Survey crews who map pipelines, coasts and quarries need an electric fixed-wing twin-boom UAV that works from a field, far from any runway. They launch it with the bungee rig they already own and land it on its belly on grass, in dry weather. Two people carry it in a van and prepare it on site. Batteries must change through a single cover. A gloved hand must be able to isolate the motor from outside. After a hard landing the crew wants to see inside the wings, over most of their span, without dismantling them.

Existing sensor packs bolt down with four M4 screws on a 100 mm square. They look down through a clear 70 mm port and plug into a 12-pole M12 socket at 12 V.

The maker is a light-aircraft-model workshop of a few people. It has no oven for curing composites, and little money for dedicated tools.

| Item | Target or limit |
|---|---|
| Volume | 25 a year |
| Wingspan | 2.5 m |
| Payload | 4 kg, 150 x 130 x 110 mm |
| Endurance at 70 km/h | 90 min |
| Top speed, short dash | 200 km/h |
| Control and video link | 40 km |
| Stall without payload | at most 40 km/h |
| Take-off mass | at most 14 kg |
| Manoeuvre load | +4 / -2 g |
| Bungee pull | 480 N, forward and 20° down |
| Landing sink rate | 1.5 m/s |
| Largest packed piece | 2.0 x 1.25 m |
| Parts and materials | at most €9,000 each |
| Dedicated tooling | at most €30,000 in all |

The designer's answer:

**What the mission asks of the airframe**

I start with a budget of 7.2 kg empty. The detailed estimate comes nearer 8.3 kg, so I size for 12.3 kg with payload. At 4 g the lift is then 4 x 12.3 x 9.81 = 483 N, and the payload alone presses with about 160 N. The bungee's 480 N is another large load, and it enters at one small hook.

A wing area of about 1.1 m², body included, stalls at 35 km/h empty if the maximum lift coefficient is 1.25. That sets broad roots: the chord is about 590 mm at the wing joint.

**Where the propeller goes**

A tractor propeller would lead the aircraft into the grass and blow over the air-data probe and the payload's port. I put one pusher between the booms. The 457 mm disc needs room, so the booms stand 698 mm apart, which leaves 111 mm from each blade tip to the tube. The price is that an upright blade reaches about 94 mm below the belly, so the motor controller must park the blades level before landing.

The motor sits far aft, so both battery packs go in the nose. The payload stands close to the balance point, so flying without it hardly shifts the trim.

**Splitting the wing at the booms**

A joint on the centre line would carry 241 N x 0.56 m = 135 N m at 4 g and would run through the payload bay. At the booms the outer panel brings 163 N x 0.38 m = 62 N m. The main joiner is a 25 x 23 mm carbon tube with a section modulus of 435 mm³, so it sees 142 MPa there. Further in, at the body's inner frame, the lever grows to 0.66 m and the tube alone would see 247 MPa, so a plywood former in each stub takes a share. In a strong gust at top speed, estimated at 7.6 g, a 2 mm foot on this former would come near the wood's strength, and a wing could fail in flight. A 2 mm plywood plate glued to each face makes the foot 6 mm thick, so it bears about three times the gust's load, where I ask for 1.5 times. The tube crosses just behind the payload bay, and a 14 mm tube further aft fixes the wing's angle. Sleeves in each wing slide 200 and 120 mm on to them. One M5 stud and wing nut, reached through a side hatch, holds each wing.

**A soft shell round a stiff box**

Solid foam halves would weigh too much, and thin foam alone cannot take a hook or a motor. The body is therefore two moulded foam shells with 5.3 mm walls round a plywood box. The box's 2 mm sides are cut on the bias so that the grain follows their crossed braces, and 8 mm carbon longerons take the bending. The aluminium launch hook is screwed to a 6 mm plywood plate between a bulkhead and a tenoned web.

Eight foam posts hold the box about 14 mm off the belly wall, along the flat part that meets the ground. Stopping from 1.5 m/s in 9 mm needs 1.5² / (2 x 0.009) = 125 m/s², about 13 g. That crush distance is an estimate.

**Wings without wing moulds**

Moulded composite wings need upper and lower moulds for each hand, four in all, and a cure. The workshop has no oven and little money for tools, and the body shells already need their moulds, so I avoid wing moulds. Each wing instead has ten laser-cut ribs, a plywood spar web with 4 mm square carbon caps, spruce edges and 0.4 mm birch plywood skins. The skins' grain lies at 45° to take torsion, and a web 66 mm behind the leading edge closes a torsion box.

Behind that web the upper skin has three rows of openings under clear film. They show the structure over the inner 690 mm of each 885 mm panel.

**Booms and tail**

The booms are 18 x 1 mm tubes of 6061-T6, sawn and drilled. Full elevator is allowed up to 90 km/h, where the dynamic pressure is 383 Pa. On 0.2 m² of tail at a lift coefficient of 1 that gives 77 N, or 38 N per boom. With 0.24 m to the nearest bolt and a modulus of 215 mm³, the stress is about 43 MPa. Turned spacers cross each tube so that the bolts cannot crush it. The fins are foam frames between plywood skins, with printed shoes that take the wear.

**Power for cruise and dash**

Two 333 Wh packs in series give 44 V. Using 80% of 666 Wh at 350 W lasts 1.52 h. In parallel, at 22 V, a 4 kW dash would draw over 180 A.

The 18 x 18 inch propeller advances 0.457 m a turn, or 247 km/h at 9,000 rpm, which leaves 19% slip at 200 km/h. The motor gives 4.2 N m at its peak, and 4.2 x 942 rad/s = 4.0 kW. Its lasting 2.4 N m covers cruise: 350 W at 3,000 rpm is 1.1 N m. It turns in its own two ball bearings. Two pins drive the propeller, so the hub cannot slip. The mount is a 3 mm folded aluminium channel with welded gussets, and its screws stand 92 mm apart, so peak torque loads them with a couple of 46 N.

**Moving the surfaces**

| Surface | Needed at the hinge | Lasting | Peak |
|---|---|---|---|
| Aileron, 200 km/h | 0.34 N m (estimate) | 1.0 N m | 3.0 N m |
| Elevator, full throw at 200 km/h | 1.0 N m (estimate) | 0.53 N m | 1.6 N m |

The elevator cannot hold full throw at top speed for long, so the autopilot cuts its throw above 90 km/h, which also helps to hold the wing to its load limits. At that speed full throw asks only 1.0 x (90/200)² = 0.2 N m. The aileron hinge sweeps 21° and the servo shaft does not, so each rod has a ball link at both ends.

**What is made and what is bought**

Only the body shells need moulds. Plywood and foam sheet and the flat aluminium are laser cut, and many flat pieces serve the other side when turned over. Small shaped pieces are printed in PA12, which asks only for sensible walls. Spruce strips are sawn, the control surfaces' tapered foam cores are milled, and the aileron rods, spacers and propeller adapter are turned. Carbon tubes, servos, motor, packs, radio and autopilot are bought.

**Leads and hoses**

The 10 mm² power leads run through a 125 A fuse and an arming plug in the nose's right flank. The plug's 24 mm eye and webbing tab suit a glove. Leads pass outside the payload bay through slots in the formers. The elevator's lead runs inside the left boom and parts at a plug in the left tail cap. Hoses of 4 x 2 mm join the probe and both static ports to the airspeed sensor.

**Building and servicing it**

The box is glued up with its joiners, set in the lower shell and closed by the upper one. Root ribs, boom sockets and booms follow, then the finished tail, the electronics, the motor and the wings. The propeller and arming plug go on last. For a battery change only the front hatch comes off. With its two M3 screws out, its rear edge lifts over the main hatch, and it slides back a few millimetres to unhook. The packs are then unstrapped and unplugged, and lift out over their front stop.

**Check against the brief**

| Target | Verdict |
|---|---|
| 25 a year | Suits the processes; labour hours not costed |
| Span 2.5 m | Met: 2,500 mm over the winglets |
| Payload and interfaces | Met for fit: bay 218 x 156 mm, 125 mm high under the hatch rails, for 150 x 130 x 110 mm; M4 nuts on a 100 mm square, 70 mm port, 12-pole M12 socket at 12 V; strength goes with the 4 g test and, above all, the landing test, where the payload presses with 4 x (125 + 9.81) = 539 N |
| 90 min | Not shown, and to be tested: 91 min only if motor, avionics and payload together take 350 W, with nothing left for the climb; the power budget must be worked out, and larger packs fitted if it is higher |
| 200 km/h | To be tested |
| 40 km link | To be tested; the radio is rated for it |
| Stall | To be tested: 35 km/h calculated |
| Take-off mass | To be weighed: about 12.3 kg, over my own budget but under 14 kg |
| +4 / -2 g | To be tested; 142 MPa in the joiner at the wing joint, and up to 247 MPa at the inner frame without the former's share; joiner, sleeves and glue lines must also be calculated for the 7.6 g gust |
| Bungee pull | To be tested; the crews must confirm that their ring fits the hook's 6 mm gap |
| 1.5 m/s landing | To be tested |
| Packed size | Met: 1.79 x 1.12 m, joiners included |
| Set-up by two people | To be tried on site: one nut and one servo plug per wing |
| Battery change, outside isolation | Met: one hatch; arming plug |
| View into the wings | Met over 690 of 885 mm; the outermost rib is hidden |
| Unit cost and tooling | Not costed; served by one set of body moulds, laser-cut sheet and bought tubes; both must be priced against €9,000 and €30,000 before release |

These limits and open points remain:

- With payload the stall rises to about 43 km/h.
- Flutter is estimated at 255 km/h, or 240 with slack film, so 200 km/h is a firm limit, beyond which a wing could fail. The autopilot is set to hold it in a dive too, in every flight mode: it allows no dive steeper than 15°, and in a dive it shuts the throttle from 190 km/h and raises the nose, within 4 g. The crew first tries this with the limit set to 120 km/h. Before the first dash both estimates must be checked against frequencies measured in a vibration test on the ground. If they come out lower, the ailerons need mass balance or the wings stiffer skins before any dash.
- The hatches have no gaskets and the side inlets are open, so rain keeps the aircraft on the ground.

design.py (build123d, millimetres) builds the pieces and their assembly, and ends with product, the parts list, where each made piece names the folder of its shop programs. Its other words: bodies: what moves as one, the first standing still; joins: how the copies of a body hold; joints: a tree, each at 0 in the pose drawn; loops: pins that close a linkage; cables: drawn only; order: each copy with the way it comes from, and how far; show: about six seconds of the product at work; yearly: how many are made in a year; spec: the ratings, loads, sizes and flows of such a product; drives: what moves each axis; tools: tool points with their payload; balances: it walks, flies, swims or balances. Part 1 of 4:

FILE: design.py
import math
from functools import cache

from build123d import *

# x runs across (the left wing is +x), y aft from the wings' leading edge. Heights count from the chord plane, where all foam halves part.

SPAN, CHORD_Z = 2500, 90
PLY, THICK_PLY, PLAY, CUT_PLAY, TAB = 2, 4, 0.2, 0.3, 20
HANDS = (1, -1)  # left, right

# Booms and their sockets, on the seam between body and wing
BOOM_X, BOOM_D, BOOM_WALL, BOOM_RISE = 349, 18, 1, 5
BOOM_LENGTH, BOOM_END_Y, BOOM_END_Z = 715, 818, 89
BOOM_BOLTS, TAIL_SCREWS = (220, 380), (10, 37)  # from the boom's rear end
BOOM_PLUG_W, BOOM_PLUG_END, BOOM_SPACER_HOLE, BOOM_SPACER_D = 5.6, 7, 6, 5.9
CHEEK, CHEEK_END_Y, SOCKET_NOSE_Y, SOCKET_PROUD, NOSE_SCREW_Y = 0.5, 680, -14, 1.5, 30
NOSE_PAD, NOSE_BLOCK_H, NOSE_PILOT, CORE_RIM = 2.5, 12, 2, 5
ROOT_RIM, ROOT_BRACE = 7, 6  # round and across the windows of the cheeks and root ribs
SOCKET_HALF = BOOM_D / 2 + CHEEK
BODY_HALF, WING_X = BOOM_X - SOCKET_HALF - PLY, BOOM_X + SOCKET_HALF + PLY

# Joiners as (y, z, tube, its bore, sleeve, reach into the wing); the stud that holds a wing, and the way of the servo leads
JOINERS, COLLAR = [(175, 0, 25, 23, 26.4, 200), (372, 2, 14, 12.5, 15.4, 120)], 25
STUD_Y, STUD_Z, SPACER_D, SPACER_BORE, LEAD_Y, LEAD_Z, LEAD_HOLE = 225, 4, 10, 6, 262, 5, 14
STUD_PLATE_D, STUD_PLATE_FLOOR, STUD_FLATS, STUD_HEAD, STUD_WASHER, WAVE_WASHER = 24, 1.5, 8, 3.5, 1.2, 0.5

# Deck and hatches
DECK_Z, DECK_BEND_Y, DECK_R, DECK_SLOPE = 80, 20, 1500, 4
HATCH, RECESS, LEDGE, HATCH_PLAY = 1, 1.5, 10, 0.5
HATCH_FRONT_Y, HATCH_SEAM_Y, HATCH_END_Y = -556, -343, 420
HATCH_HALF, HATCH_WIDE_HALF, HATCH_FLARE_Y = 90, 122, (-101, 12)
DECK_SEAM, DECK_SEAM_W, DECK_SEAM_Y, BORDER, BORDER_W, ENGRAVED = 17.5, 1.5, (-520, 415), 4.5, 0.6, 0.3  # the seam beside the hatches, and the line round the front one
KNOBS, KNOB_LUG_AHEAD = [(76, 158), (93, 181), (94, 408)], 32
EAR_X, EAR_Y, EAR_HALF, HATCH_BAR_W = 92, -348, 98, 24
COWL_HALF, COWL_Y, COWL_LENGTH, COWL_H, MOTOR_BAY_HALF = 63, 350, 64, 22, 66
SIDE_HATCH = [(183, 202), (272, 193), (330, 193), (330, 360), (183, 360)]
SIDE_INLET = [(274, 193), (292, 152), (312, 152), (322, 193)]
SIDE_PLANE = Plane(Pos(256, 277, 40.5) * Rot(-5.6, 7.7, 0))
SIDE_KNOB, SIDE_TONGUE, SIDE_FRAME_H = (260, 349), (228, 206), 13
RAIL_X, RAIL_END_Y, RAIL_SLOT, CATCH, CATCH_PLAY, HATCH_SLIDE = 60, 139, 30, 4, 0.4, 6  # rails and hooks under the hatches
SIDE_RIB, SIDE_RIB_W = (193, 320, 224, 333), 4

# The body is two shells, moulded in dense foam. They are hollow, with a plywood box inside, because solid halves of this foam would weigh too much
# Its rows: y, half width of the deck, its height, the fuselage's side, the outer edge, the stub's height inboard and outboard
BODY_TOP = [
    (-755, 58, 5, 74, 74, 2.4, 1), (-751, 61, 15, 81, 81, 7, 3), (-738, 66, 27, 91, 91, 13, 5), (-688, 82, 50, 109, 109, 24, 9),
    (-635, 96, 69, 120, 120, 33, 12), (-590, 103, 78.5, 125, 125, 37, 14), (-560, 104, 80, 126, 126, 38, 14), (-400, 104, 80, 128, 128, 38, 14),
    (-260, 104, 80, 128, 129, 38, 14), (-202, 104, 80, 128, 134, 38, 13), (-138, 104, 80, 128, 160, 42, 12), (-87, 109, 80, 132, 196, 47, 11),
    (-42, 121, 80, 143, 243, 53, 10), (-10, 130, 80, 151, 295, 56, 9.5), (4, 133, 80, 154, 336, 58, 9.5), (20, 136, 80, 156, 375, 59, 10),
    (45, 137, 79.8, 157, 410, 61, 13.5), (100, 137, 77.9, 157, 420, 63, 20), (170, 137, 73.2, 157, 420, 60, 24), (260, 136, 66.9, 156, 420, 51, 23.5),
    (360, 134, 59.9, 154, 420, 36, 17.5), (440, 130, 54.3, 150, 420, 18, 10.5), (504, 124, 48, 146, 420, 3, 2)]
BODY_BELLY = [
    (-755, 58, 5, 74, 74, 2.4, 1), (-751, 60, 15, 81, 81, 7, 3), (-738, 62, 28, 91, 91, 13, 5), (-688, 73, 54, 109, 109, 24, 9),
    (-635, 82, 71, 120, 120, 32, 12), (-590, 87, 81, 125, 125, 36, 14), (-560, 88, 85, 126, 126, 38, 14), (-470, 90, 89, 127, 127, 38, 14),
    (-260, 90, 89, 128, 129, 38, 14), (-202, 90, 89, 128, 134, 38, 13), (-138, 90, 89, 128, 160, 40, 12), (-87, 92, 89, 132, 196, 42, 11),
    (-42, 98, 89, 140, 243, 43, 10), (-10, 102, 89, 146, 295, 44, 9.5), (4, 103, 89, 148, 336, 44, 9.5), (20, 104, 89, 149, 375, 44, 10),
    (45, 104, 89, 150, 410, 44, 13.5), (100, 104, 89, 150, 420, 44, 19), (170, 104, 89, 150, 420, 42, 20), (260, 104, 80, 150, 420, 35, 18.5),
    (360, 104, 59, 149, 420, 24, 14.5), (440, 104, 37, 147, 420, 13, 9.5), (504, 104, 18, 144, 420, 3, 2)]
BODY_WALL, BODY_DRAFT, BODY_SECTIONS = 5.3, 1, 56
ROOM_DRAFT, ROOM_PLAN = 4, [(400, -748), (400, 462), (166, 462), (141, 477)]  # the hollow ends short of the nose's tip and of the trailing edge
BODY_END_Y, BODY_END_HALF = 484, 142
TOOTH_X, TOOTH_PITCH, TOOTH_TIP_Y, TOOTH_ROOT_Y, TOOTH_R = 204, 70, 501, 468, 8
STUB_RIB_T, STUB_RIB_X, STUB_RIBS = 5, 180, {1: [(175, 262, 12.5), (372, 320, 9)], -1: [(175, 320, -12.5), (252, 320, -10), (372, 320, -5)]}  # moulded ribs: y, outer end, edge
# Eight foam posts carry the box 14 mm clear of the belly's wall. A landing at 1.5 m/s of sink crushes them by about 9 mm, at 13 g.
CRUSH_X, CRUSH_POST, CRUSH_POSTS = 71, 13, (-394, 0, 100, 140)
SKID_W, SKID_Y, SEAM_LAP, SEAM_STRIP_W = 16, (-470, 170), 5, 5
PAYLOAD_Y, PAYLOAD_PORT, PAYLOAD_HOLES, CAMERA_Y, CAMERA_PORT = 50, 70, 100, -90, 36
ARMING_Y, ARMING_Z, ARMING_PORT, ARMING_EYE = -281, -27, (72, 62, 52), 24  # the notch for a hand: above, below, deep
QS8, QS8_GRIP, QS8_EARS = (13, 26), 0.06, 36  # a power socket's section, its grip on the plug, and its screws' distance
# The launch hook bears a bungee's pull of four times the loaded weight, 480 N.
HOOK_Y, HOOK_T, HOOK_H, HOOK_SCREWS, HOOK_FRONT, HOOK_THROAT, HOOK_GAP, HOOK_FINGER = -280, 8, 14, (-10, 10), -20, 18, 6, 18
HOOK_WEB_Y, HOOK_WEB_H, HOOK_WEB_TABS, HOOK_WEB_TAB = -257, 20, (12, 32), 10
PITOT_TIP_Y, PITOT_Z, PITOT_D, PITOT_SLOT = -730, -54, 6, (-701, -654)
STATIC_AT, STATIC_D, STATIC_STEM = (126.7, -475.5, -14), 4, 8  # on the flat flanks of the nose
HOSE_D, NIPPLE_D, NIPPLE, TEE_D = 4, 2.5, 6, 5  # silicone hose 4 x 2, pushed over barbed nipples

# Plywood box in the body
BAY_HALF, FLOOR_Z, BULKHEAD_TOP = 78, -67, 56
BULKHEADS, BULKHEAD_TABS = (-541, -302, -60, 160.5), (-45, 35)
TRUSS_BAYS = ((-534, -446, 5), (-438, -350, 5), (-249, -162, 7), (-154, -67, 7), (-53, 45, 8), (59, 137, 8))  # front, rear, and the braces' width
REAR_BAYS, KEEL = ((196, 272, 5), (280, 356, 5)), [(234, FLOOR_Z - 3), (290, -54)]  # between the joiners; the lower edge rises behind the longeron, and ends on the belly
SHELVES = {  # front, rear, underside, thickness, tabs
    "battery": (-515, -303, FLOOR_Z, THICK_PLY, (-495, -394, -325)), "hook": (-301, -250, FLOOR_Z, 6, (-288, -263)),
    "sensor": (-248, -62, FLOOR_Z + 2, PLY, (-228, -160, -90)), "payload": (-58, 158, FLOOR_Z, THICK_PLY, (-35, 50, 135)),
    "avionics": (192, 364, -38, PLY, (250, 335)), "motor": (379, 444, 0, THICK_PLY, (398, 424))}
SIDE_TRAY = (246, 334, -10, PLY, (264, 316))
MOTOR_WEBS, MOTOR_WEB_H, MOTOR_WEB_TAB = (381, 437), 30, 14
LONGERON_D, LONGERONS = 8, [((-540, 69), (362, 50)), ((-330, FLOOR_Z + 1), (230, FLOOR_Z + 1))]  # upper and lower, from end to end
NOSE_FORMER_Y, STUB_FORMERS, FORMER_TAB_Z = -630, (-60, 52), -8
FORMER_FEET = (-56, LONGERONS[1][0][1] + LONGERON_D / 2 + PLAY)  # the rear one reaches down to the lower longeron
LANE_X, LANE_W, LANE_START_Y, SIGNAL_LANES, POWER_LANES = 89.5, 9, -107, range(20, 45, 4), (-45, -37)  # the heights at which the harness runs outside the box
PANEL_Y, PANEL_Z, PANEL_H = -343, 40, 30  # carries the packs' sockets
PAYLOAD_SOCKET, PAYLOAD_SOCKET_D = (147, 0), 12

# Wing: each side of a section is a nose, a ramp that seats the skin, a brow and a crest arc, then a back arc and a straight run on to the rear spar
# Wings, tailplane and control surfaces are skinned in birch plywood with its grain at 45 degrees, which takes their torsion
SKIN, NOSE_R, RAMP = 0.4, 5, 5
WINGLET_T, TOE, TIP_RIB = 3, 9, 7
TIP_X = SPAN / 2 - WINGLET_T - 1.5 - WING_X
SWEEP, HINGE_Y, HINGE_GAP, SPAR_W, SPAR_H = 21, 514, 3, 6, 10  # the hinge line sweeps forward
SPAR_FRONT, SPAR_BACK = HINGE_GAP / 2, HINGE_GAP / 2 + SPAR_W
ARC_SLOPES, TIP_SCALE = (90, 30, 15, 0), 0.28
WING_ARCS = {1: ((94, 520), 7), -1: ((65, 370), 5)}  # brow and crest radius at the root, and the slope of the straight run
WINDOW_X, WINDOW_PITCH, WINDOW_W, WINDOW_R = 22, 39, 21, 2.5
WINDOW_ROWS = [(18, 72, 0, 161, 4.1), (18, 197, 3.6, 399, 12.7), (16, 428, 12.8, 461, 14.6)]  # count; front and rear edge, each with its step forward
SHORT_WINDOWS, SHORT_WINDOW_Y = 3, 280  # behind the servo
RIBS, RIB_RIM, RIB_BAY = [WINDOW_X + WINDOW_PITCH * (2.5 + 2 * k) for k in range(9)], 4, 62  # under every second bar between the windows
WEB_Y, WEB = 66, 0.6  # closes the torsion box ahead of the windows
# The spar is a plywood web with a carbon cap along each edge. The autopilot holds the load to +4 and -2 g, and above 90 km/h cuts the elevator's throw to suit.
WING_SPAR_Y, WING_SPAR_SWEEP, SPAR_WEB, CAP, CAP_BORE, CAP_LENGTH = 161.2, 2.5, 0.8, 4, 2.5, 750
CAPS = [(31.5, 12.6), (-23.3, -9.6)]  # the height of the upper and the lower one, at the root and at its end
CORNER_POST, CORNER_POST_Z = (6, 40), 3.4
ADHESIVE, FILM, FILM_INSET, BAND_OUT, BAND, BAND_X = 0.05, 0.03, 0.5, 0.12, 0.06, 690
# A skin is rolled in bends of one radius each, one at most through a window: the radius of each, and the slope of the flat behind it
WING_BENDS = {1: [(22, 15), (100, 12.5), (70, 8.5), (80, 2), (130, -3.5), (400, -7)], -1: [(15, 15), (90, 7.5), (90, 0), (800, -2.5), (800, -5)]}
WINGLET_TOP, WINGLET_FOOT = [(-4, 8), (85, 37), (175, 61), (292, 77)], [(-4, -8), (50, -16), (150, -14), (268, -5)]
WINGLET_NOSE, WINGLET_KNEE, WINGLET_SCREWS = -10, (272, 14), (40, 125)

# Tail
TAIL_Y, TAIL_Z, TAIL_HINGE_Y, TAIL_HALF, TAIL_RIB_W = 770, 70, 978, 380, 24
TAIL_ARCS, TAIL_SLOPE, TAIL_SPAR_H = (3, 16, 75), 2.4, 8
TAIL_BENDS = [(12, 15), (65, 0), (2200, -TAIL_SLOPE)]
TAIL_TUBE_D, TAIL_TUBE_Y, TAIL_RIBS, TAIL_RIB_PITCH = 12, 25, 9, 84
TAIL_CORE_HALF, TAIL_CHORD = BOOM_X - TAIL_RIB_W / 2, TAIL_HINGE_Y - TAIL_Y - SPAR_FRONT
TAIL_LEAD_Y, TAIL_PLUG_Y, FINGER_HOLE = 48, 84, (14, 44)  # the elevator's lead, and its plug over a hole in the left cap
FIN_CORE, FIN_FRONT, FIN_R, FIN_FOOT = 6, 61, 12, -123
FIN, FIN_T = [(FIN_FRONT, 0), (70, 202), (160, 206), (270, 0), (130, FIN_FOOT), (80, FIN_FOOT)], FIN_CORE + 2 * SKIN
FIN_SPAR_Y, FIN_SPAR_Z, FIN_SPAR_BORE = 100, (-113, 187), 4
SHOE_SOLE, SHOE_H, SHOE_SCREW = 2.5, 17, (116, -113)

# Control surfaces as (chord, thickness at the spar), hinges, horns and servos
AILERON, ELEVATOR, SURFACE_EDGE = (70, SPAR_H), (55, TAIL_SPAR_H), 2
AILERON_GAP, ELEVATOR_HALF, THROW, ELEVATOR_THROW = 3, 342, 20, 25
CORE_POCKETS = {AILERON: (36, 38, 42), ELEVATOR: (24, 32, 30)}  # holes that lighten a core: diameter, distance from the hinge, pitch
HINGE_D, HINGE_REACH, KNUCKLE_D, HINGE_PIN = 4, 16, 2.8, 1.2  # barbed pin hinges, glued into drilled holes
AILERON_HINGES, ELEVATOR_HINGES = (45, 150, 400, 650, 880), (-300, -100, 100, 300)
WING_SERVO = dict(length=40, thick=20, high=46, head=12, holes=[(y, z) for y in (-24, 24) for z in (-5, 5)], arm=30, tray=(63, 17), posts=[(x, y) for x in (-58, 12.5) for y in (-24, 24)])
TAIL_SERVO = dict(length=30, thick=10, high=35, head=7.5, holes=[(-18.5, 0), (18.5, 0)], arm=16, tray=(40, 10), posts=[(-35.5, -19.5), (-35.5, 19.5), (5, -19.5)])
WING_SERVO_AT, TAIL_SERVO_AT = (101, 246, 20), (22, 70, 4)  # the output shaft's foot
LUG, ARM_FACE, STAND_OFF, SHELL = 2.5, 7, 7, 1.2
POST_D, PAD, SEAT_FLOOR = 5.6, 2, 1.6  # the seats that the servos' trays are screwed to
AILERON_HORN = dict(at=(101, 506), foot=(42, 38), blade=5, root=8, ball=(6, 54), screws=(-12, 16), rows=(20, 38))  # screws along the hinge, in rows behind it
ELEVATOR_HORN = dict(at=(17, 994.5), foot=(20, 24), blade=0, root=5, ball=(-7.5, 24), screws=(-6.5, 6.5), rows=(14.5, 24))
HORN_BLADE, HORN_FOOT, HORN_POST, HORN_POST_H, CORE_HOLE, SKIN_HOLE = 4, 2, 5, 9, 5.5, 6.5
LINK_LENGTH, LINK_THREAD, BALL_D, ROD_D, ROD_END, ROD_THREAD = 20, 12, 6.5, 6, 14, 12.5

# Motor and propeller
MOTOR_Y, MOTOR_Z, MOTOR_D, MOTOR_LENGTH, MOTOR_BOLTS, SHAFT_D = 439, 45, 58, 62, 30, 8
MOUNT_T, MOUNT_R, MOUNT_HALF, MOUNT_H, MOUNT_FOOT, MOUNT_LIP, MOUNT_BORE = 3, 4, 64, 78, 58, 20, 14
MOUNT_SCREWS = [(x, y) for x in (-46, 46) for y in (391, 418)]
GUSSET_X, GUSSET_T, GUSSET_KNEE = 55, 2, 44
# At 9000 rpm the pitch gives the top speed of 200 km/h, a dash at 4 kW. At lower speeds the controller's current limit holds the torque to the same peak.
PROP_Y, PROP_ANGLE, PROP_PITCH, HUB_D, HUB_T = 516, 30, 457, 30, 12
BLADE = [(8, 20, 11), (35, 28, 9), (60, 39, 6.5), (90, 46, 5), (130, 39, 4), (170, 29, 3), (205, 20, 2), (228.5, 13, 1.4)]  # radius, chord, thickness
ADAPTER_START, ADAPTER_HUB, ADAPTER_NECK, ADAPTER_TAPERS, ADAPTER_FLANGE, ADAPTER_BORE, ADAPTER_STUD = 5, (20, 34), 14, (8, 5), (24, 5), 24, 25
SET_SCREWS = (13, 23)  # from the motor's face
DRIVE_PIN_D, DRIVE_PIN_R, DRIVE_PIN_LENGTH, DRIVE_PIN_HOLE, DRILL_POINT, PROP_WASHER = 3, 9, 10, 5.2, 0.3, 2

# Equipment
# The neutral point lies at y = 109. The batteries in the nose bring the centre of mass about 60 mm ahead of it, with or without the payload.
# The packs hold 666 Wh, and 80% of that is 1.52 h at 350 W.
BATTERY, BATTERY_Y, STRAPS, STRAP_W, STRAP_T = (66, 130, 71), -373, (-420, -368), 20, 1
STOPS, STOP_HALF, STOP_H, STOP_TABS = [BATTERY_Y + way * (BATTERY[1] / 2 + 1 + THICK_PLY / 2) for way in (-1, 1)], 60, 12, (20, 50)
BACKUP, BACKUP_AT = (30, 62, 17), (48, -98)
CONTROLLER, CONTROLLER_AT, PHASE_SOCKETS, TIES, TIE_W = (48, 90, 18), (-48, 302), (-10, 0, 10), (-38, 26), 4.8
BAFFLE_X, BAFFLE_Y, BAFFLE_H, BAFFLE_T = -19, (225, 363), 40, 5
BOARD, BOARD_R, BOARD_AT, BOARD_HOLES, BOARD_LIFT = (50, 70, 1.6), 3, (51, 329), [(x, y) for x in (-21, 21) for y in (-31, 31)], 9
BOARD_PLUGS = {"supply": (0, 28), "autopilot": (-19, -8), "controller": (-19, 14), "left aileron": (19, 16), "elevator": (19, 0), "right aileron": (19, -16)}
CLEAR_M3, CLEAR_M4, CLEAR_M5, PILOT, SMALL_PILOT, SMALL_CLEAR = 3.4, 4.5, 5.5, 2.3, 1.7, 2.6
T_NUT = {3: (12, 4.4), 4: (15, 5.4)}  # flange and barrel


def sin(degrees):
    return math.sin(math.radians(degrees))


def cos(degrees):
    return math.cos(math.radians(degrees))


def tan(degrees):
    return math.tan(math.radians(degrees))


UP, LOW = (Align.CENTER, Align.CENTER, Align.MIN), (Align.CENTER, Align.CENTER, Align.MAX)


def both_sides(half):
    return [*half, *[(-x, y) for x, y in half[::-1]]]


def outline(points, radius=0):
    """A polygon with rounded corners."""
    turn = sum(a[0] * b[1] - a[1] * b[0] for a, b in zip(points, [*points[1:], points[0]]))
    with BuildSketch() as shape:
        Polygon(*(points if turn > 0 else points[::-1]), align=None)
        if radius:
            fillet(shape.vertices(), radius)
    return shape.sketch


def panel(x0, x1, y0, y1, radius=0):
    return outline([(x0, y0), (x1, y0), (x1, y1), (x0, y1)], radius)


def plate(sketch, thickness):
    with BuildPart() as flat:
        extrude(sketch, amount=thickness, dir=(0, 0, 1))
    return flat.part


def mirrored(part):
    with BuildPart() as other:
        add(part)
        mirror(about=Plane.YZ, mode=Mode.REPLACE)
    return other.part


def sawn(section, ends, holes=()):
    """A strip along X; its ends as (x, mitre), its holes as (mouth, diameter, depth)."""
    with BuildPart() as bar:
        with BuildSketch(Plane.YZ.offset(ends[0][0] - 50)):
            add(section)
        extrude(amount=ends[1][0] - ends[0][0] + 100, dir=(1, 0, 0))
        for (x, mitre), keep in zip(ends, (Keep.TOP, Keep.BOTTOM)):
            split(bisect_by=Plane((x, 0, 0), z_dir=(cos(mitre), -sin(mitre), 0)), keep=keep)
        for mouth, d, depth in holes:
            with Locations(mouth):
                Cylinder(d / 2, depth, align=LOW, mode=Mode.SUBTRACT)
    return bar.part


def line(*points):
    return Wire.make_polygon(points, close=False).edges()


# ---------------------------------------------------------------- body shells
def even(rows, count):
    """Rows at even steps, on curves that pass through the given ones and never overshoot them."""
    steps = [math.hypot(b[0] - a[0], 2 * max(abs(v - u) for u, v in zip(a[1:], b[1:]))) ** 0.8 for a, b in zip(rows, rows[1:])]
    rates = [[(v - u) / h for u, v in zip(a, b)] for a, b, h in zip(rows, rows[1:], steps)]
    slopes = [rates[0], *([2 * p * q / (p + q) if p * q > 0 else 0 for p, q in zip(a, b)] for a, b in zip(rates, rates[1:])), rates[-1]]
    out = []
    for i in range(count):
        s, k = i * sum(steps) / (count - 1), 0
        while k < len(steps) - 1 and s > steps[k]:
            s, k = s - steps[k], k + 1
        t, h = s / steps[k], steps[k]
        out.append([(1 + 2 * t) * (1 - t) ** 2 * a + t * (1 - t) ** 2 * h * p + t * t * (3 - 2 * t) * b + t * t * (t - 1) * h * q
                    for a, b, p, q in zip(rows[k], rows[k + 1], slopes[k], slopes[k + 1])])
    return out


def body_poles(row):
    """Half of a cross-section, from the deck's edge outward: shoulder, fillet and stub."""
    _, deck, high, wall, edge, inboard, outboard = row
    reach, step = edge - wall, high - inboard
    blend = reach / (reach + 60)
    poles = [(deck, high), (deck + 0.5 * (wall - deck), high), (wall - 3 - 3 * blend, high - 0.25 * step), (wall - 1 + 8 * blend, high - (0.65 + 0.15 * blend) * step),
             (wall + 0.2 * reach, inboard - 0.1 * blend * (inboard - outboard)), (wall + 0.55 * reach, outboard + (0.5 - 0.2 * blend) * (inboard - outboard)), (edge, outboard), (edge, 0)]
    poles[2:] = [(x - z * tan(BODY_DRAFT), z) for x, z in poles[2:]]
    return [Vector(x, row[0], z) for x, z in poles]


def body_section(poles, side):
    """Above (side 1) or below (-1) the chord plane."""
    left, right = (Edge.make_bspline([(hand * x, y, side * z) for x, y, z in poles], [0, 0, 0, 0, 1, 2, 3, 4, 5, 5, 5, 5], 3) for hand in HANDS)
    return Wire([Edge.make_line(right @ 0, left @ 0), left, Edge.make_line(left @ 1, right @ 1), right])


def skin_poles(side):
    return [body_poles(row) for row in even(BODY_TOP if side > 0 else BODY_BELLY, BODY_SECTIONS)]


def room_poles(ahead, poles, behind, side):
    """A section one wall further in, square to the skin; the deck is thicker by the hatches' recess."""
    legs = [Vector(1, 0, 0), *[(b - a).normalized() for a, b in zip(poles, poles[1:])], Vector(0, 0, -1)]
    sunk = RECESS * (side > 0 and behind[0].Y > HATCH_FRONT_Y - LEDGE)
    moved = []
    for k, (pole, before, after) in enumerate(zip(poles, legs, legs[1:])):
        along, way = (before + after).normalized(), behind[k] - ahead[k]
        inward = Vector(along.Z, 0, -along.X)
        moved.append(pole + inward * (BODY_WALL * math.hypot(1, way.dot(inward) / way.Y) / math.sqrt(along.dot(after)) + sunk * (k < 3)))
    return [*moved[:-1], moved[-1] - Vector(0, 0, BODY_WALL)]


@cache
def body_skin(side):
    return Solid.make_loft([body_section(poles, side) for poles in skin_poles(side)])


@cache
def body_room(side):
    """The hollow. Ribs in it stand on the joiners and under the side trays; posts in the belly carry the box."""
    rows = skin_poles(side)
    with BuildPart() as room:
        add(Solid.make_loft([body_section(room_poles(*near, side), side) for near in zip(rows, rows[1:], rows[2:])]))
        with BuildSketch(Plane.XY.offset(-side * 2 * BODY_WALL)):
            add(outline(both_sides(ROOM_PLAN)))
        extrude(amount=side * 2 * CHORD_Z, taper=ROOM_DRAFT, mode=Mode.INTERSECT)
        for y, end, edge in STUB_RIBS[side]:
            with BuildSketch(Plane.XY.offset(edge)):
                add(pair(STUB_RIB_X, end, y - STUB_RIB_T / 2, y + STUB_RIB_T / 2, 2))
            extrude(amount=side * DECK_Z, taper=-BODY_DRAFT, mode=Mode.SUBTRACT)
        if side < 0:
            foot = 2 - CHORD_Z
            with BuildSketch(Plane.XY.offset(foot)):
                with Locations(*[(hand * CRUSH_X, y) for y in CRUSH_POSTS for hand in HANDS]):
                    RectangleRounded(CRUSH_POST, CRUSH_POST, 2.5)
            extrude(amount=FLOOR_Z - foot, taper=2 * BODY_DRAFT, mode=Mode.SUBTRACT)
    return room.part


def body_plan():
    """The root faces and the saw-tooth trailing edge."""
    teeth = [(TOOTH_X + (k - 1) * TOOTH_PITCH / 2, TOOTH_TIP_Y if k % 2 else TOOTH_ROOT_Y) for k in range(5)]
    with BuildSketch() as plan:
        add(outline(both_sides([(BODY_END_HALF, BODY_END_Y), *teeth, (BODY_HALF, TOOTH_TIP_Y - TOOTH_R), (BODY_HALF, BODY_TOP[0][0] - 20)])))
        fillet([v for v in plan.vertices() if abs(v.X) < BODY_HALF - 1], TOOTH_R)
    return plan.sketch


DECK_SLOPE_Y = DECK_BEND_Y + DECK_R * sin(DECK_SLOPE)


def ledge_z(y):
    """The height on which the hatches lie: level over the nose, then bent down toward the motor."""
    along = min(max(y, DECK_BEND_Y), DECK_SLOPE_Y) - DECK_BEND_Y
    return DECK_Z - RECESS - DECK_R + math.sqrt(DECK_R ** 2 - along ** 2) - max(y - DECK_SLOPE_Y, 0) * tan(DECK_SLOPE)


def ledge_edges(front, rise=0.0):
    spot = lambda y: Vector(0, y, ledge_z(y) + rise)
    return [Edge.make_line(spot(front), spot(DECK_BEND_Y)), Edge.make_three_point_arc(spot(DECK_BEND_Y), spot((DECK_BEND_Y + DECK_SLOPE_Y) / 2), spot(DECK_SLOPE_Y)),
            Edge.make_line(spot(DECK_SLOPE_Y), spot(HATCH_END_Y))]


def on_ledge(x, y):
    return Pos(x, y, ledge_z(y)) * Rot(-DECK_SLOPE * (y > DECK_SLOPE_Y), 0, 0)


def hatch_edge(front, rear, grow=0.0):
    return [(HATCH_HALF + grow, front), (HATCH_HALF + grow, HATCH_FLARE_Y[0]), (HATCH_WIDE_HALF + grow, HATCH_FLARE_Y[1]), (HATCH_WIDE_HALF + grow, rear)]


def hatch_recess():
    inner, outer = ([*hatch_edge(DECK_SEAM_Y[0], DECK_SLOPE_Y, by), (HATCH_WIDE_HALF + by - 3, DECK_SEAM_Y[1])] for by in (DECK_SEAM, DECK_SEAM + DECK_SEAM_W))
    with BuildSketch() as sunk:
        add(outline([*inner, *outer[::-1]]))
        mirror(about=Plane.YZ)
        add(outline(both_sides(hatch_edge(HATCH_FRONT_Y - HATCH_PLAY, HATCH_END_Y + 3 * LEDGE, HATCH_PLAY)), 2.5))
    return sunk.sketch


def bay_opening():
    front, *rest = hatch_edge(HATCH_FRONT_Y + LEDGE, HATCH_END_Y - 2, -LEDGE)
    ahead, behind = (HATCH_SEAM_Y + way * (HATCH_BAR_W / 2 + PLAY) for way in (-1, 1))
    bar = [(front[0], ahead), (EAR_HALF + 1, ahead), (EAR_HALF + 1, behind), (front[0], behind)]
    return outline(both_sides([front, *bar, *rest, (MOTOR_BAY_HALF, rest[-1][1]), (MOTOR_BAY_HALF, BODY_END_Y + 12)]), 5.5)


def side_bay_outline():
    return outline([SIDE_HATCH[0], *SIDE_INLET, *SIDE_HATCH[2:]], 3)


def side_bay_openings():
    with BuildSketch() as openings:
        add(side_bay_outline())
        mirror(about=Plane.YZ)
    return openings.sketch


def hook_slot():
    return panel(-14, 14, HOOK_Y + HOOK_FRONT - 35, HOOK_Y + HOOK_THROAT + HOOK_FINGER + 22, 6)


def belly_openings():
    with BuildSketch() as openings:
        for y, d in ((PAYLOAD_Y, PAYLOAD_PORT), (CAMERA_Y, CAMERA_PORT)):
            with Locations((0, y)):
                Circle(d / 2)
        add(hook_slot())
        add(panel(PLAY - PITOT_D / 2, PITOT_D / 2 - PLAY, *PITOT_SLOT, 2.5))  # the foam grips the probe
    return openings.sketch


@cache
def body_form(side):
    """A half of the body as one solid; the upper one is sunk for the hatches."""
    ledge = ledge_edges(HATCH_FRONT_Y - LEDGE)
    first, last, above = ledge[0] @ 0, ledge[-1] @ 1, Vector(0, 0, 40)
    run_out = last + Vector(0, 4 * LEDGE, 0)
    with BuildPart() as recess:
        extrude(Face(Wire([*ledge, *line(last, run_out, run_out + above, first + above, first)])), amount=BODY_END_HALF, both=True)
        extrude(hatch_recess(), amount=2 * CHORD_Z, mode=Mode.INTERSECT)
    with BuildPart() as form:
        add(body_skin(side))
        extrude(body_plan(), amount=2 * CHORD_Z, both=True, mode=Mode.INTERSECT)
        if side > 0:
            add(recess.part, mode=Mode.SUBTRACT)
    return form.part


def arming_notch():
    """In the right flank of the nose, open to the seam."""
    above, below, deep = ARMING_PORT
    with BuildPart() as notch:
        with BuildSketch(Plane.YZ.offset(-BAY_HALF)):
            with Locations((ARMING_Y, 0)):
                add(outline(both_sides([(below / 2, -deep), (above / 2 + 1, 10)]), 6))
        extrude(amount=BAY_HALF - BODY_END_HALF)
    return notch.part


def body_openings(side):
    through = [extrude(openings, amount=2 * CHORD_Z, both=True) for openings in ([bay_opening(), side_bay_openings()] if side > 0 else [belly_openings()])]
    return through if side > 0 else [*through, arming_notch()]


def body_shell(side):
    openings = body_openings(side)
    with BuildPart() as shell:
        add(body_form(side))
        add(body_room(side), mode=Mode.SUBTRACT)
        for opening in openings:
            add(opening, mode=Mode.SUBTRACT)
        if side < 0:
            with Locations(*[(hand * STATIC_AT[0], *STATIC_AT[1:]) for hand in HANDS]):
                Cylinder(STATIC_D / 2, 4 * BODY_WALL, rotation=(0, 90, 0), mode=Mode.SUBTRACT)
    return shell.part


def make_body_upper():
    return body_shell(1)


def make_body_lower():
    return body_shell(-1)


# ---------------------------------------------------------------- wing and tail sections
def foil_edges(x, radii, run_slope, chord, end_high, side, out=0.0):
    """One side of a section at x, from the leading edge aft, standing off by out."""
    arcs, ramp_y, ramp_z = list(zip(radii, ARC_SLOPES, ARC_SLOPES[1:])), RAMP * cos(ARC_SLOPES[1]), RAMP * sin(ARC_SLOPES[1])
    left, crest = chord - ramp_y - sum(r * (sin(a) - sin(b)) for r, a, b in arcs), ramp_z + sum(r * (cos(b) - cos(a)) for r, a, b in arcs)
    back = (left * sin(run_slope) - (crest - end_high) * cos(run_slope)) / (1 - cos(run_slope))
    run = left - back * sin(run_slope)
    y, z, edges = 0, 0, []
    for r, a, b in [*arcs, (back, 0, -run_slope)]:
        cy, cz = y + r * sin(a), z - r * cos(a)
        edges.append(Edge.make_three_point_arc(*[(x, cy - (r + out) * sin(s), side * (cz + (r + out) * cos(s))) for s in (a, (a + b) / 2, b)]))
        y, z = cy - r * sin(b) + ramp_y * (len(edges) == 1), cz + r * cos(b) + ramp_z * (len(edges) == 1)
    nose, brow, *rest = edges
    return [nose, Edge.make_line(nose @ 1, brow @ 0), brow, *rest, Edge.make_line(edges[-1] @ 1, edges[-1] @ 1 + Vector(0, run, -side * run * tan(run_slope)))]


def creased(edges, bends, side, out):
    """The way of a skin over one side of a section: its flats touch the arcs."""
    nose, ramp, *arcs, run = edges
    laid, spot, slope = [nose], ramp @ 0, ARC_SLOPES[1]
    for radius, onward in bends:
        arc = next(arc for arc in arcs if side * (arc % 1).Z < sin(onward + 0.01))
        way, next_way, normal = Vector(0, cos(slope), side * sin(slope)), Vector(0, cos(onward), side * sin(onward)), Vector(0, -sin(onward), side * cos(onward))
        corner = spot + way * (((arc.arc_center - spot).dot(normal) + arc.radius) / way.dot(normal))
        setback = (radius + out) * tan((slope - onward) / 2)
        laid += [Edge.make_line(spot, corner - way * setback), Edge.make_tangent_arc(corner - way * setback, way, corner + next_way * setback)]
        spot, slope = corner + next_way * setback, onward
    return [*laid, Edge.make_line(spot, run @ 1)]


def height_at(edges, y):
    edge = next(e for e in edges if (e @ 1).Y >= y)
    start, way = edge @ 0, edge % 0
    if edge.geom_type == GeomType.LINE:
        return start.Z + (y - start.Y) * way.Z / way.Y
    centre = edge.arc_center
    return centre.Z + math.copysign(math.sqrt(edge.radius ** 2 - (y - centre.Y) ** 2), (edge @ 0.5).Z)


def whole_section(upper, lower):
    ends = upper[-1] @ 1, lower[-1] @ 1
    return Wire([*upper, *(line(*ends) if (ends[0] - ends[1]).length > 0.01 else []), *lower])


def laid_flat(wire):
    """A section as a face in the XY plane: the chord along X, up along Y."""
    return Face(Plane.YZ.offset(wire.vertices()[0].X).location.inverse() * wire)


def wing_chord(x):
    """From the leading edge to the back of the rear spar, x outboard of the wing's root."""
    return HINGE_Y - x * tan(SWEEP) - SPAR_FRONT / cos(SWEEP)


def wing_edges(x, side, out=0.0):
    radii, run_slope = WING_ARCS[side]
    return foil_edges(x, [NOSE_R, *[r * (1 + (TIP_SCALE - 1) * x / TIP_X) for r in radii]], run_slope, wing_chord(x), SPAR_H / 2, side, out)


def tail_edges(x, side, out=0.0):
    return foil_edges(x, TAIL_ARCS, TAIL_SLOPE, TAIL_CHORD, TAIL_SPAR_H / 2, side, out)


def wing_skin_edges(x, side, out=-SKIN):
    return creased(wing_edges(x, side, out), WING_BENDS[side], side, out)


def tail_skin_edges(x, side, out=-SKIN):
    return creased(tail_edges(x, side, out), TAIL_BENDS, side, out)


def inside(skin_edges, x):
    return whole_section(*[skin_edges(x, side) for side in HANDS])


def sheet_section(skin_edges, x, reach, out, thickness):
    """A sheet that stands off by out; reach gives the sides that it covers, each with its stretch of edges."""
    inner, outer = ([skin_edges(x, side, by)[stretch] for side, stretch in reach.items()] for by in (out, out + thickness))
    ends = [(a[-1] @ 1, b[-1] @ 1) for a, b in zip(inner, outer)] + [(inner[0][0] @ 0, outer[0][0] @ 0)]
    return Wire([*[edge for edges in inner + outer for edge in edges], *[Edge.make_line(*end) for end in ends[:2]]])


def tip_plane(inset=0.0):
    """The winglet's inner face, which toes out."""
    return Plane((TIP_X, 0, 0), x_dir=(-sin(TOE), cos(TOE), 0), z_dir=(cos(TOE), sin(TOE), 0)).offset(-inset)


def wing_windows():
    with BuildSketch() as windows:
        for row, (count, front, front_step, rear, rear_step) in enumerate(WINDOW_ROWS):
            for k in range(count):
                edges = [k + way * WINDOW_W / WINDOW_PITCH / 2 for way in (-1, 1)]
                ahead = [SHORT_WINDOW_Y if row == 1 and k < SHORT_WINDOWS else front - n * front_step for n in edges]
                xs = [WINDOW_X + n * WINDOW_PITCH for n in edges]
                add(outline([*zip(xs, ahead), *zip(xs[::-1], [rear - n * rear_step for n in edges[::-1]])], WINDOW_R))
    return windows.sketch


def servo_tray_outline(servo, play=0.0):
    """In the servo's own frame: its shaft points along +X from the origin."""
    middle, half = (servo["thick"] - servo["length"]) / 2, servo["holes"][-1][0] + 5 + play
    return panel(-servo["tray"][0] - play, servo["tray"][1] + play, middle - half, middle + half, 2.5 + play)


def wing_servo_opening(play=CUT_PLAY):
    return Pos(*WING_SERVO_AT[:2]) * servo_tray_outline(WING_SERVO, play)


def tail_servo_opening():
    return Pos(*TAIL_SERVO_AT[:2]) * Rot(0, 0, 180) * servo_tray_outline(TAIL_SERVO, CUT_PLAY)


def film_opening():
    return wing_servo_opening(CUT_PLAY + FILM_INSET)


WHOLE, BEHIND_NOSE, NOSE_AND_RAMP = slice(None), slice(1, None), slice(2)
SHEETS = {  # over a wing: the sides that each covers, its stand-off and thickness, and where it starts
    "upper skin": ({1: BEHIND_NOSE}, -SKIN, SKIN, -PLY), "lower skin": ({-1: BEHIND_NOSE}, -SKIN, SKIN, -PLY),
    "film": ({1: WHOLE, -1: NOSE_AND_RAMP}, ADHESIVE, FILM, -PLY), "tip band": ({1: WHOLE, -1: WHOLE}, BAND_OUT, BAND, BAND_X)}


def sheet_openings(name):
    return {"upper skin": [wing_windows(), wing_servo_opening()], "film": [film_opening()]}.get(name, [])


@cache
def wing_sheet(name):
    *layer, start = SHEETS[name]
    openings = sheet_openings(name)
    with BuildPart() as sheet:
        add(Solid.make_loft([sheet_section(wing_skin_edges, x, *layer) for x in (start, TIP_X + 5)], ruled=True))
        split(bisect_by=tip_plane(FILM_INSET), keep=Keep.BOTTOM)
        for opening in openings:
            extrude(opening, amount=CHORD_Z, dir=(0, 0, 1), mode=Mode.SUBTRACT)
    return sheet.part


def make_left_upper_skin():
    return wing_sheet("upper skin")


def make_right_upper_skin():
    return mirrored(wing_sheet("upper skin"))


def make_left_lower_skin():
    return wing_sheet("lower skin")


def make_right_lower_skin():
    return mirrored(wing_sheet("lower skin"))


def make_left_upper_film():
    """Clear: the grey lower skin shows through the windows. Its front edge lies under the nose, out of the wind."""
    return wing_sheet("film")


def make_right_upper_film():
    return mirrored(wing_sheet("film"))


def make_left_tip_band():
    """Wraps the tip, which touches the ground in each landing."""
    return wing_sheet("tip band")


def make_right_tip_band():
    return mirrored(wing_sheet("tip band"))


def tail_skin(side):
    with BuildPart() as skin:
        extrude(Face(sheet_section(tail_skin_edges, -TAIL_CORE_HALF, {side: BEHIND_NOSE}, -SKIN, SKIN)), amount=2 * TAIL_CORE_HALF, dir=(1, 0, 0))
        if side > 0:
            extrude(tail_servo_opening(), amount=CHORD_Z, mode=Mode.SUBTRACT)
    return skin.part


def make_tail_upper_skin():
    return tail_skin(1)


def make_tail_lower_skin():
    return tail_skin(-1)


def leading_edge_section(edges):
    """A moulding: the nose, and a rebate on each side for a skin."""
    upper, lower = ([edges(0, side)[0], *line(edges(0, side)[0] @ 1, *[edges(0, side, -SKIN)[1] @ end for end in (0, 1)])] for side in HANDS)
    return laid_flat(whole_section(upper, lower))


def leading_edge_back(edges):
    return (edges(0, 1, -SKIN)[1] @ 1).Y


WING_NOSE_ENDS, TAIL_NOSE_ENDS = [(-PLY, 0), (TIP_X, -TOE)], [(-TAIL_CORE_HALF, 0), (TAIL_CORE_HALF, 0)]


def make_wing_leading_edge():
    """Turned over, it serves the right wing."""
    return sawn(leading_edge_section(wing_edges), WING_NOSE_ENDS)


def make_tail_leading_edge():
    return sawn(leading_edge_section(tail_edges), TAIL_NOSE_ENDS)


# ---------------------------------------------------------------- plywood box
def bore(face_points, diameter):
    """Round holes in the sketch that is being built."""
    with Locations(*face_points):
        Circle(diameter / 2, mode=Mode.SUBTRACT)


def slot(y, z, along, across):
    return panel(y - (along + CUT_PLAY) / 2, y + (along + CUT_PLAY) / 2, z - (across + CUT_PLAY) / 2, z + (across + CUT_PLAY) / 2)


def truss(y0, y1, z0, z1, rising):
    """The two windows beside a short diagonal."""
    web = 3.5 * math.hypot(y1 - y0, z1 - z0)
    dy, dz = web / (z1 - z0), web / (y1 - y0)
    a, b, dy = (y0, y1, dy) if rising else (y1, y0, -dy)
    return [outline([(a + dy, z0), (b, z0), (b, z1 - dz)], 3), outline([(a, z0 + dz), (b - dy, z1), (a, z1)], 3)]


def lattice(y0, y1, z0, z1, brace):
    """The four windows between crossed braces: whichever way the nose is loaded, one brace pulls and steadies the other."""
    web, y, z = brace / 2 * math.hypot(y1 - y0, z1 - z0), (y0 + y1) / 2, (z0 + z1) / 2
    dy, dz = web / (z1 - z0), web / (y1 - y0)
    return [*[outline([(y0 + dy, base), (y1 - dy, base), (y, z + way * dz)], 3) for base, way in ((z0, -1), (z1, 1))],
            *[outline([(base, z0 + dz), (y + way * dy, z), (base, z1 - dz)], 3) for base, way in ((y0, -1), (y1, 1))]]


def longeron_z(y):
    (y0, z0), (y1, z1) = LONGERONS[0]
    return z0 + (z1 - z0) * (y - y0) / (y1 - y0)


def under_longeron(y):
    return round(longeron_z(y)) - LONGERON_D / 2


def shelf_top(name):
    return SHELVES[name][2] + SHELVES[name][3]


def make_bay_side():
    """Runs the length of the bay; the chord lies along X. It is cut on the bias, so that the grain follows the braces; the longerons take the bending."""
    front, rear, top = HATCH_FRONT_Y + LEDGE + 1, HATCH_END_Y - 2, lambda y, down=0: (y, ledge_z(y) - down)
    seat = lambda y0, y1, down: [top(y1), top(y1, down), top(y0, down), top(y0)]
    end, nut = SHELVES["motor"][1], 7.5
    edge = [(front, FLOOR_Z - 3), *KEEL, (end, KEEL[-1][1]), (end, 12), top(rear, 12), top(rear, THICK_PLY), top(KNOBS[2][1] - KNOB_LUG_AHEAD - 1, THICK_PLY), top(KNOBS[2][1] - KNOB_LUG_AHEAD - 1),
            top(KNOBS[1][1] + 13), top(KNOBS[1][1] + 13, THICK_PLY), top(KNOBS[0][1] + 14, THICK_PLY), top(KNOBS[0][1] + 8, nut), top(KNOBS[0][1] - 8, nut), top(KNOBS[0][1] - 12, THICK_PLY),
            top(KNOBS[0][1] - 12), top(DECK_SLOPE_Y), top(DECK_SLOPE_Y / 2), top(DECK_BEND_Y), *seat(HATCH_SEAM_Y - HATCH_BAR_W / 2 - PLAY, HATCH_SEAM_Y + HATCH_BAR_W / 2 + PLAY, THICK_PLY),
            top(front + 14), top(front + 14, THICK_PLY), top(front, THICK_PLY)]
    low, cut = FLOOR_Z + 9, Plane.YZ.offset(BAY_HALF + PLY)
    over_belly = cut.to_local_coords(section(body_room(-1), cut)) + panel(front, end, 0, DECK_Z)
    windows = [*[w for y0, y1, brace in TRUSS_BAYS for w in lattice(y0, y1, low, under_longeron(y1), brace)],
               *truss(-336, -309, low, -3, True), *truss(-336, -309, 3, under_longeron(-309), True), panel(-295, -268, 8, under_longeron(-268), 4), slot(ARMING_Y, ARMING_Z, *QS8),
               *[w for y0, y1, brace in REAR_BAYS for w in lattice(y0, y1, 0, under_longeron(y1), brace)], panel(196, 234, -33, -16, 5), outline([(390, 12), (430, 12), (410, 34), (390, 34)], 4)]
    with BuildSketch() as side:
        add(outline(edge))
        add(over_belly, mode=Mode.INTERSECT)
        add(windows, mode=Mode.SUBTRACT)
        add([outline([(y0, under_longeron(y0) + LONGERON_D), (y1, under_longeron(y1) + LONGERON_D), top(y1, 4), top(y0, 4)], 3) for y0, y1, _ in TRUSS_BAYS[2:]], mode=Mode.SUBTRACT)
        for y, z, d, *_ in JOINERS:
            bore([(y, z)], d + CUT_PLAY)
        bore([(175, -38), (175, 36), (300, -23), (348, -21), (408, -20)], 16)
        bore([PAYLOAD_SOCKET], PAYLOAD_SOCKET_D + CUT_PLAY)
        add([slot(y, z, PLY, TAB) for y in BULKHEADS for z in BULKHEAD_TABS], mode=Mode.SUBTRACT)
        add([slot(y, FORMER_TAB_Z, PLY, TAB) for y in STUB_FORMERS], mode=Mode.SUBTRACT)
        add([slot(y, -MOTOR_WEB_H / 2, THICK_PLY, MOTOR_WEB_TAB) for y in MOTOR_WEBS], mode=Mode.SUBTRACT)
        add([slot(PANEL_Y, PANEL_Z, THICK_PLY, TAB), slot(HOOK_WEB_Y, shelf_top("hook") + HOOK_WEB_H / 2, THICK_PLY, HOOK_WEB_TAB)], mode=Mode.SUBTRACT)
        add([slot(y, z + thick / 2, TAB, thick) for _, _, z, thick, tabs in (*SHELVES.values(), SIDE_TRAY) for y in tabs], mode=Mode.SUBTRACT)
    return plate(side.sketch, PLY)


def make_bulkhead():
    with BuildSketch() as frame:
        add(panel(-BAY_HALF, BAY_HALF, FLOOR_Z - 1, BULKHEAD_TOP))
        add([panel(-BAY_HALF - PLY, BAY_HALF + PLY, z - TAB / 2, z + TAB / 2) for z in BULKHEAD_TABS])
        add(outline(both_sides([(8, PITOT_Z + 8), (18, FLOOR_Z + 8), (BAY_HALF - 7, FLOOR_Z + 8), (BAY_HALF - 7, BULKHEAD_TOP - 8)]), 5), mode=Mode.SUBTRACT)
        bore([(0, PITOT_Z)], PITOT_D + CUT_PLAY)
    return plate(frame.sketch, PLY)


def body_inside(y):
    """The hollow of both shells, seen along the body."""
    cut = Plane.XZ.offset(-y)
    return [cut.to_local_coords(section(body_room(side), cut)) & panel(-BODY_HALF, BODY_HALF, 0, side * CHORD_Z) for side in HANDS]


def make_nose_former():
    """Holds the nose's shells in shape, and carries the probe."""
    halves = body_inside(NOSE_FORMER_Y - PLY / 2)
    with BuildSketch() as former:
        add(halves)
        add(outline(both_sides([(8, PITOT_Z + 8), (20, -59), (92, -59), (105, -45), (108, -18), (102, -9), (102, 9), (108, 18), (104, 57)]), 4), mode=Mode.SUBTRACT)
        add(pair(108, 120, -SEAM_LAP - PLAY, SEAM_LAP + PLAY, 0), mode=Mode.SUBTRACT)
        bore([(0, PITOT_Z)], PITOT_D + CUT_PLAY)
    return plate(former.sketch, PLY)

def stub_former(y, foot, end, windows):
    """Stands out from the bay's side under the hatch's ledge and both skins. The harness runs through its slots."""
    root, halves, notch = BAY_HALF + PLY, body_inside(y - PLY / 2), LONGERON_D / 2 + PLAY
    lane = lambda z0, z1: panel(LANE_X - LANE_W / 2, LANE_X + LANE_W / 2, z0, z1, 3)
    with BuildSketch() as former:
        add(halves)
        add(panel(root, end, foot, DECK_Z), mode=Mode.INTERSECT)
        add(panel(BAY_HALF, root + 1, FORMER_TAB_Z - TAB / 2, FORMER_TAB_Z + TAB / 2))
        add(panel(BAY_HALF, root + LONGERON_D + PLAY, longeron_z(y) - notch, longeron_z(y) + notch), mode=Mode.SUBTRACT)
        add([lane(SIGNAL_LANES[0] - 3, SIGNAL_LANES[-1] + 3), lane(POWER_LANES[0] - 5, POWER_LANES[1] + 5), lane(-26, 11)], mode=Mode.SUBTRACT)
        add([outline(window, 3) for window in windows], mode=Mode.SUBTRACT)
    return plate(former.sketch, PLY)


def make_front_stub_former():
    return stub_former(STUB_FORMERS[0], FORMER_FEET[0], 204, [[(99, -50), (129, -50), (137, -40), (156, -25), (196, -4), (196, 6), (156, 31), (135, 48), (121, 66), (99, 66)]])


def make_rear_stub_former():
    """Takes a share of the wing's bending, so its rims run straight from the root rib to the longerons, and a glue fillet on each face holds it to the bay's side."""
    return stub_former(STUB_FORMERS[1], FORMER_FEET[1], BODY_HALF, [[(99, -52), (170, -37), (170, 52), (99, 62)], [(174, -36), (205, -29), (250, -21), (250, 33), (174, 51)],
                                                                    [(254, -20), (331, -5), (331, 10), (254, 31)]])


def make_former_foot_plate():
    """One on each face of a rear stub former makes its foot three times as thick, for a gust at top speed. It ends below the power leads' slot and the window."""
    root, foot = BAY_HALF + PLY, FORMER_FEET[1]
    return plate(outline([(root, foot), (130, foot), (130, -45.5), (99, -52), (94, -50), (root, -50)]), PLY)


def make_plug_panel():
    """Crosses the bay over the packs, under the front hatch, and carries their sockets."""
    sockets = [hand * BATTERY[0] / 2 for hand in HANDS]
    with BuildSketch() as board:
        Rectangle(2 * BAY_HALF, PANEL_H)
        Rectangle(2 * (BAY_HALF + PLY), TAB)
        add([slot(x, 0, *QS8[::-1]) for x in sockets], mode=Mode.SUBTRACT)
        bore([(x + way * QS8_EARS / 2, 0) for x in sockets for way in HANDS], CLEAR_M3)
    return plate(board.sketch, THICK_PLY)


def shelf(name, windows=(), holes=(), tongue=()):
    """A tray between the bay's sides, tabbed into both."""
    front, rear, _, thick, tabs = SHELVES[name]
    with BuildSketch() as tray:
        add([panel(-BAY_HALF, BAY_HALF, front, rear), *tongue])
        add([panel(-BAY_HALF - PLY, BAY_HALF + PLY, y - TAB / 2, y + TAB / 2) for y in tabs])
        for window in windows:
            add(window, mode=Mode.SUBTRACT)
        for spots, diameter in holes:
            bore(spots, diameter)
    return plate(tray.sketch, thick)


def pair(x0, x1, y0, y1, radius=5):
    return [panel(hand * x0, hand * x1, y0, y1, radius) for hand in HANDS]


def strap_slots(x, y, half, wide):
    return [panel(x + hand * half, x + hand * (half + 3), y - wide / 2 - 1, y + wide / 2 + 1, 1) for hand in HANDS]


def make_sensor_tray():
    windows = [panel(24, 70, -213, -138, 5), panel(-70, -8, -241, -221, 5), panel(-30, 17, -214, -199, 5), panel(-70, -23, -151, -104, 5), panel(-16, 17, -141, -111, 5),
               panel(39, 57, -122, -74, 5)]
    return shelf("sensor", [*windows, *strap_slots(*BACKUP_AT, BACKUP[0] / 2, STRAP_W)], [([(0, CAMERA_Y)], 16)])


def mortises(y, tabs):
    return [slot(hand * sum(tabs) / 2, y, tabs[1] - tabs[0], THICK_PLY) for hand in HANDS]


def make_hook_plate():
    """Lies behind a bulkhead and takes the tenons of the hook's web near its rear edge; its face grain runs across the bay."""
    return shelf("hook", mortises(HOOK_WEB_Y, HOOK_WEB_TABS), [([(0, HOOK_Y + y) for y in HOOK_SCREWS], CLEAR_M4)])


def make_hook_web():
    """Tenoned through the hook plate behind the hook, it takes the bungee's downward pull to the bay's sides."""
    with BuildSketch() as web:
        add(panel(-BAY_HALF, BAY_HALF, 0, HOOK_WEB_H))
        with Locations((0, HOOK_WEB_H / 2)):
            Rectangle(2 * (BAY_HALF + PLY), HOOK_WEB_TAB)
        add(pair(*HOOK_WEB_TABS, -SHELVES["hook"][3], 1, 0))
    return plate(web.sketch, THICK_PLY)


def make_battery_tray():
    slots = [s for y in STRAPS for s in strap_slots(0, y, BATTERY[0], STRAP_W)]
    slots += [s for y in STOPS for s in mortises(y, STOP_TABS)]
    return shelf("battery", slots + [w for y0, y1 in ((-431, -381), (-367, -316)) for w in pair(4, 59, y0, y1)] + [panel(-69, -10, -508, -451, 5), panel(10, 69, -481, -451, 5)])


def make_battery_stop():
    """One stands ahead of the packs for the belly landing, and one behind them, against the bulkhead, for the launch."""
    with BuildSketch() as stop:
        add(panel(-STOP_HALF, STOP_HALF, 0, STOP_H))
        fillet(stop.vertices().group_by(Axis.Y)[-1], 5)
        add(pair(*STOP_TABS, -THICK_PLY, 1, 0))
    return plate(stop.sketch, THICK_PLY)


PAYLOAD_NUTS = [(a * PAYLOAD_HOLES / 2, PAYLOAD_Y + b * PAYLOAD_HOLES / 2) for a in HANDS for b in HANDS]


def make_payload_floor():
    windows = [panel(-66, 66, -51, -12, 6), panel(-66, 66, 112, 151, 6), *pair(43, 68, 14, 86)]
    return shelf("payload", windows, [([(0, PAYLOAD_Y)], PAYLOAD_PORT), (PAYLOAD_NUTS, T_NUT[4][1] + CUT_PLAY)])


def make_avionics_tray():
    ties = [s for y in TIES for s in strap_slots(CONTROLLER_AT[0], CONTROLLER_AT[1] + y, CONTROLLER[0] / 2, TIE_W)]
    windows = [panel(36, 60, 205, 275, 5), panel(-62, -34, 274, 318, 5), panel(36, 66, 305, 353, 5), panel(-70, -26, 199, 252, 5), panel(-10, 21, 199, 268, 5), panel(-70, -26, 340, 357, 5)]
    return shelf("avionics", [*windows, *ties])


def make_motor_floor():
    tongue = panel(1 - MOTOR_BAY_HALF, MOTOR_BAY_HALF - 1, SHELVES["motor"][0], BODY_END_Y - 1, 4)
    return shelf("motor", [panel(-30, 30, 392, 428, 6), *pair(3, 58, 447, 477)], [(MOUNT_SCREWS, T_NUT[4][1] + CUT_PLAY)], [tongue])


def make_motor_web():
    """Stands across under the motor's floor, whose underside is at y = 0."""
    with BuildSketch() as web:
        add(panel(-BAY_HALF, BAY_HALF, -MOTOR_WEB_H, 0))
        with Locations((0, -MOTOR_WEB_H / 2)):
            Rectangle(2 * (BAY_HALF + PLY), MOTOR_WEB_TAB)
            SlotOverall(120, 14, mode=Mode.SUBTRACT)
    return plate(web.sketch, THICK_PLY)


def make_side_tray():
    front, rear, _, thick, tabs = SIDE_TRAY
    with BuildSketch() as tray:
        add(panel(BAY_HALF + PLY, BODY_HALF, front, rear))
        add([panel(BAY_HALF, BODY_HALF + PLY, y - TAB / 2, y + TAB / 2) for y in tabs])
        add([panel(88, 197, front + 8, rear - 8, 6), panel(206, 272, front + 8, 273, 6), panel(222, 268, 284, 322, 6), panel(282, 330, 280, rear - 8, 6)], mode=Mode.SUBTRACT)
    return plate(tray.sketch, thick)


def make_nose_bar():
    half = HATCH_HALF - LEDGE - PLAY
    with BuildSketch() as bar:
        add(panel(-half, half, -7, 7))
        fillet(bar.vertices().group_by(Axis.Y)[0], 5.5)
    return plate(bar.sketch, THICK_PLY)


def make_hatch_bar():
    with BuildSketch() as bar:
        RectangleRounded(2 * (EAR_HALF + 1 - PLAY), HATCH_BAR_W, 5.5)
        add([window for y in (-8, 3) for window in pair(3, 50, y, y + 5, 2)], mode=Mode.SUBTRACT)
        bore([(hand * EAR_X, EAR_Y - HATCH_SEAM_Y) for hand in HANDS], T_NUT[3][1] + CUT_PLAY)
    return plate(bar.sketch, THICK_PLY)


KNOB_BAR_Y = (KNOBS[0][1] + KNOBS[1][1]) / 2


def make_knob_bar():
    with BuildSketch() as bar:
        RectangleRounded(2 * (HATCH_WIDE_HALF - LEDGE - PLAY), 46, 3)
        add(pair(4, 64, -16, 16), mode=Mode.SUBTRACT)
        bore([(hand * x, y - KNOB_BAR_Y) for x, y in KNOBS[:2] for hand in HANDS], T_NUT[4][1] + CUT_PLAY)
    return plate(bar.sketch, THICK_PLY)


def make_knob_lug():
    """Lies on the bay's side and fills the rear corner of the opening."""
    half = HATCH_WIDE_HALF - LEDGE - KNOBS[2][0]
    with BuildSketch() as lug:
        add(panel(-half, half, -KNOB_LUG_AHEAD, HATCH_END_Y - 2 - KNOBS[2][1], 5.5))
        bore([(0, 0)], T_NUT[4][1] + CUT_PLAY)
    return plate(lug.sketch, THICK_PLY)


def make_belly_skid():
    """Lies under a row of the posts that carry the box."""
    with BuildSketch() as skid:
        add(panel(-SKID_W / 2, SKID_W / 2, *SKID_Y, SKID_W / 2 - 2))
    return plate(skid.sketch, 1)


def make_seam_strip():
    """Laps the seam from inside, round the nose and back to the stubs, where the rims grow wide enough by themselves."""
    rim = Pos(0, 0, SEAM_LAP) * section(body_room(-1), Plane.XY.offset(-SEAM_LAP))
    inner = Pos(SEAM_STRIP_W, SEAM_STRIP_W) * rim & Pos(-SEAM_STRIP_W, SEAM_STRIP_W) * rim
    with BuildSketch() as lap:
        add(rim)
        add(panel(-BODY_HALF, BODY_HALF, BODY_TOP[0][0], STUB_FORMERS[0] - PLY), mode=Mode.INTERSECT)
        add(inner, mode=Mode.SUBTRACT)
    return plate(lap.sketch, 2 * SEAM_LAP)


def make_port_window():
    with BuildSketch() as pane:
        Circle(PAYLOAD_PORT / 2 + 6)
    return plate(pane.sketch, 1)


def hook_outline():
    """The finger points along X."""
    tip = HOOK_THROAT + HOOK_FINGER
    with BuildSketch() as side:
        add(outline([(HOOK_FRONT, 0), (HOOK_THROAT, 0), (HOOK_THROAT, -HOOK_GAP), (tip, -HOOK_GAP), (tip, -HOOK_H), (HOOK_FRONT + 5, -HOOK_H), (HOOK_FRONT, -HOOK_H / 2)]))
        fillet([v for v in side.vertices() if v.Y < 0], 2)
    return side.sketch
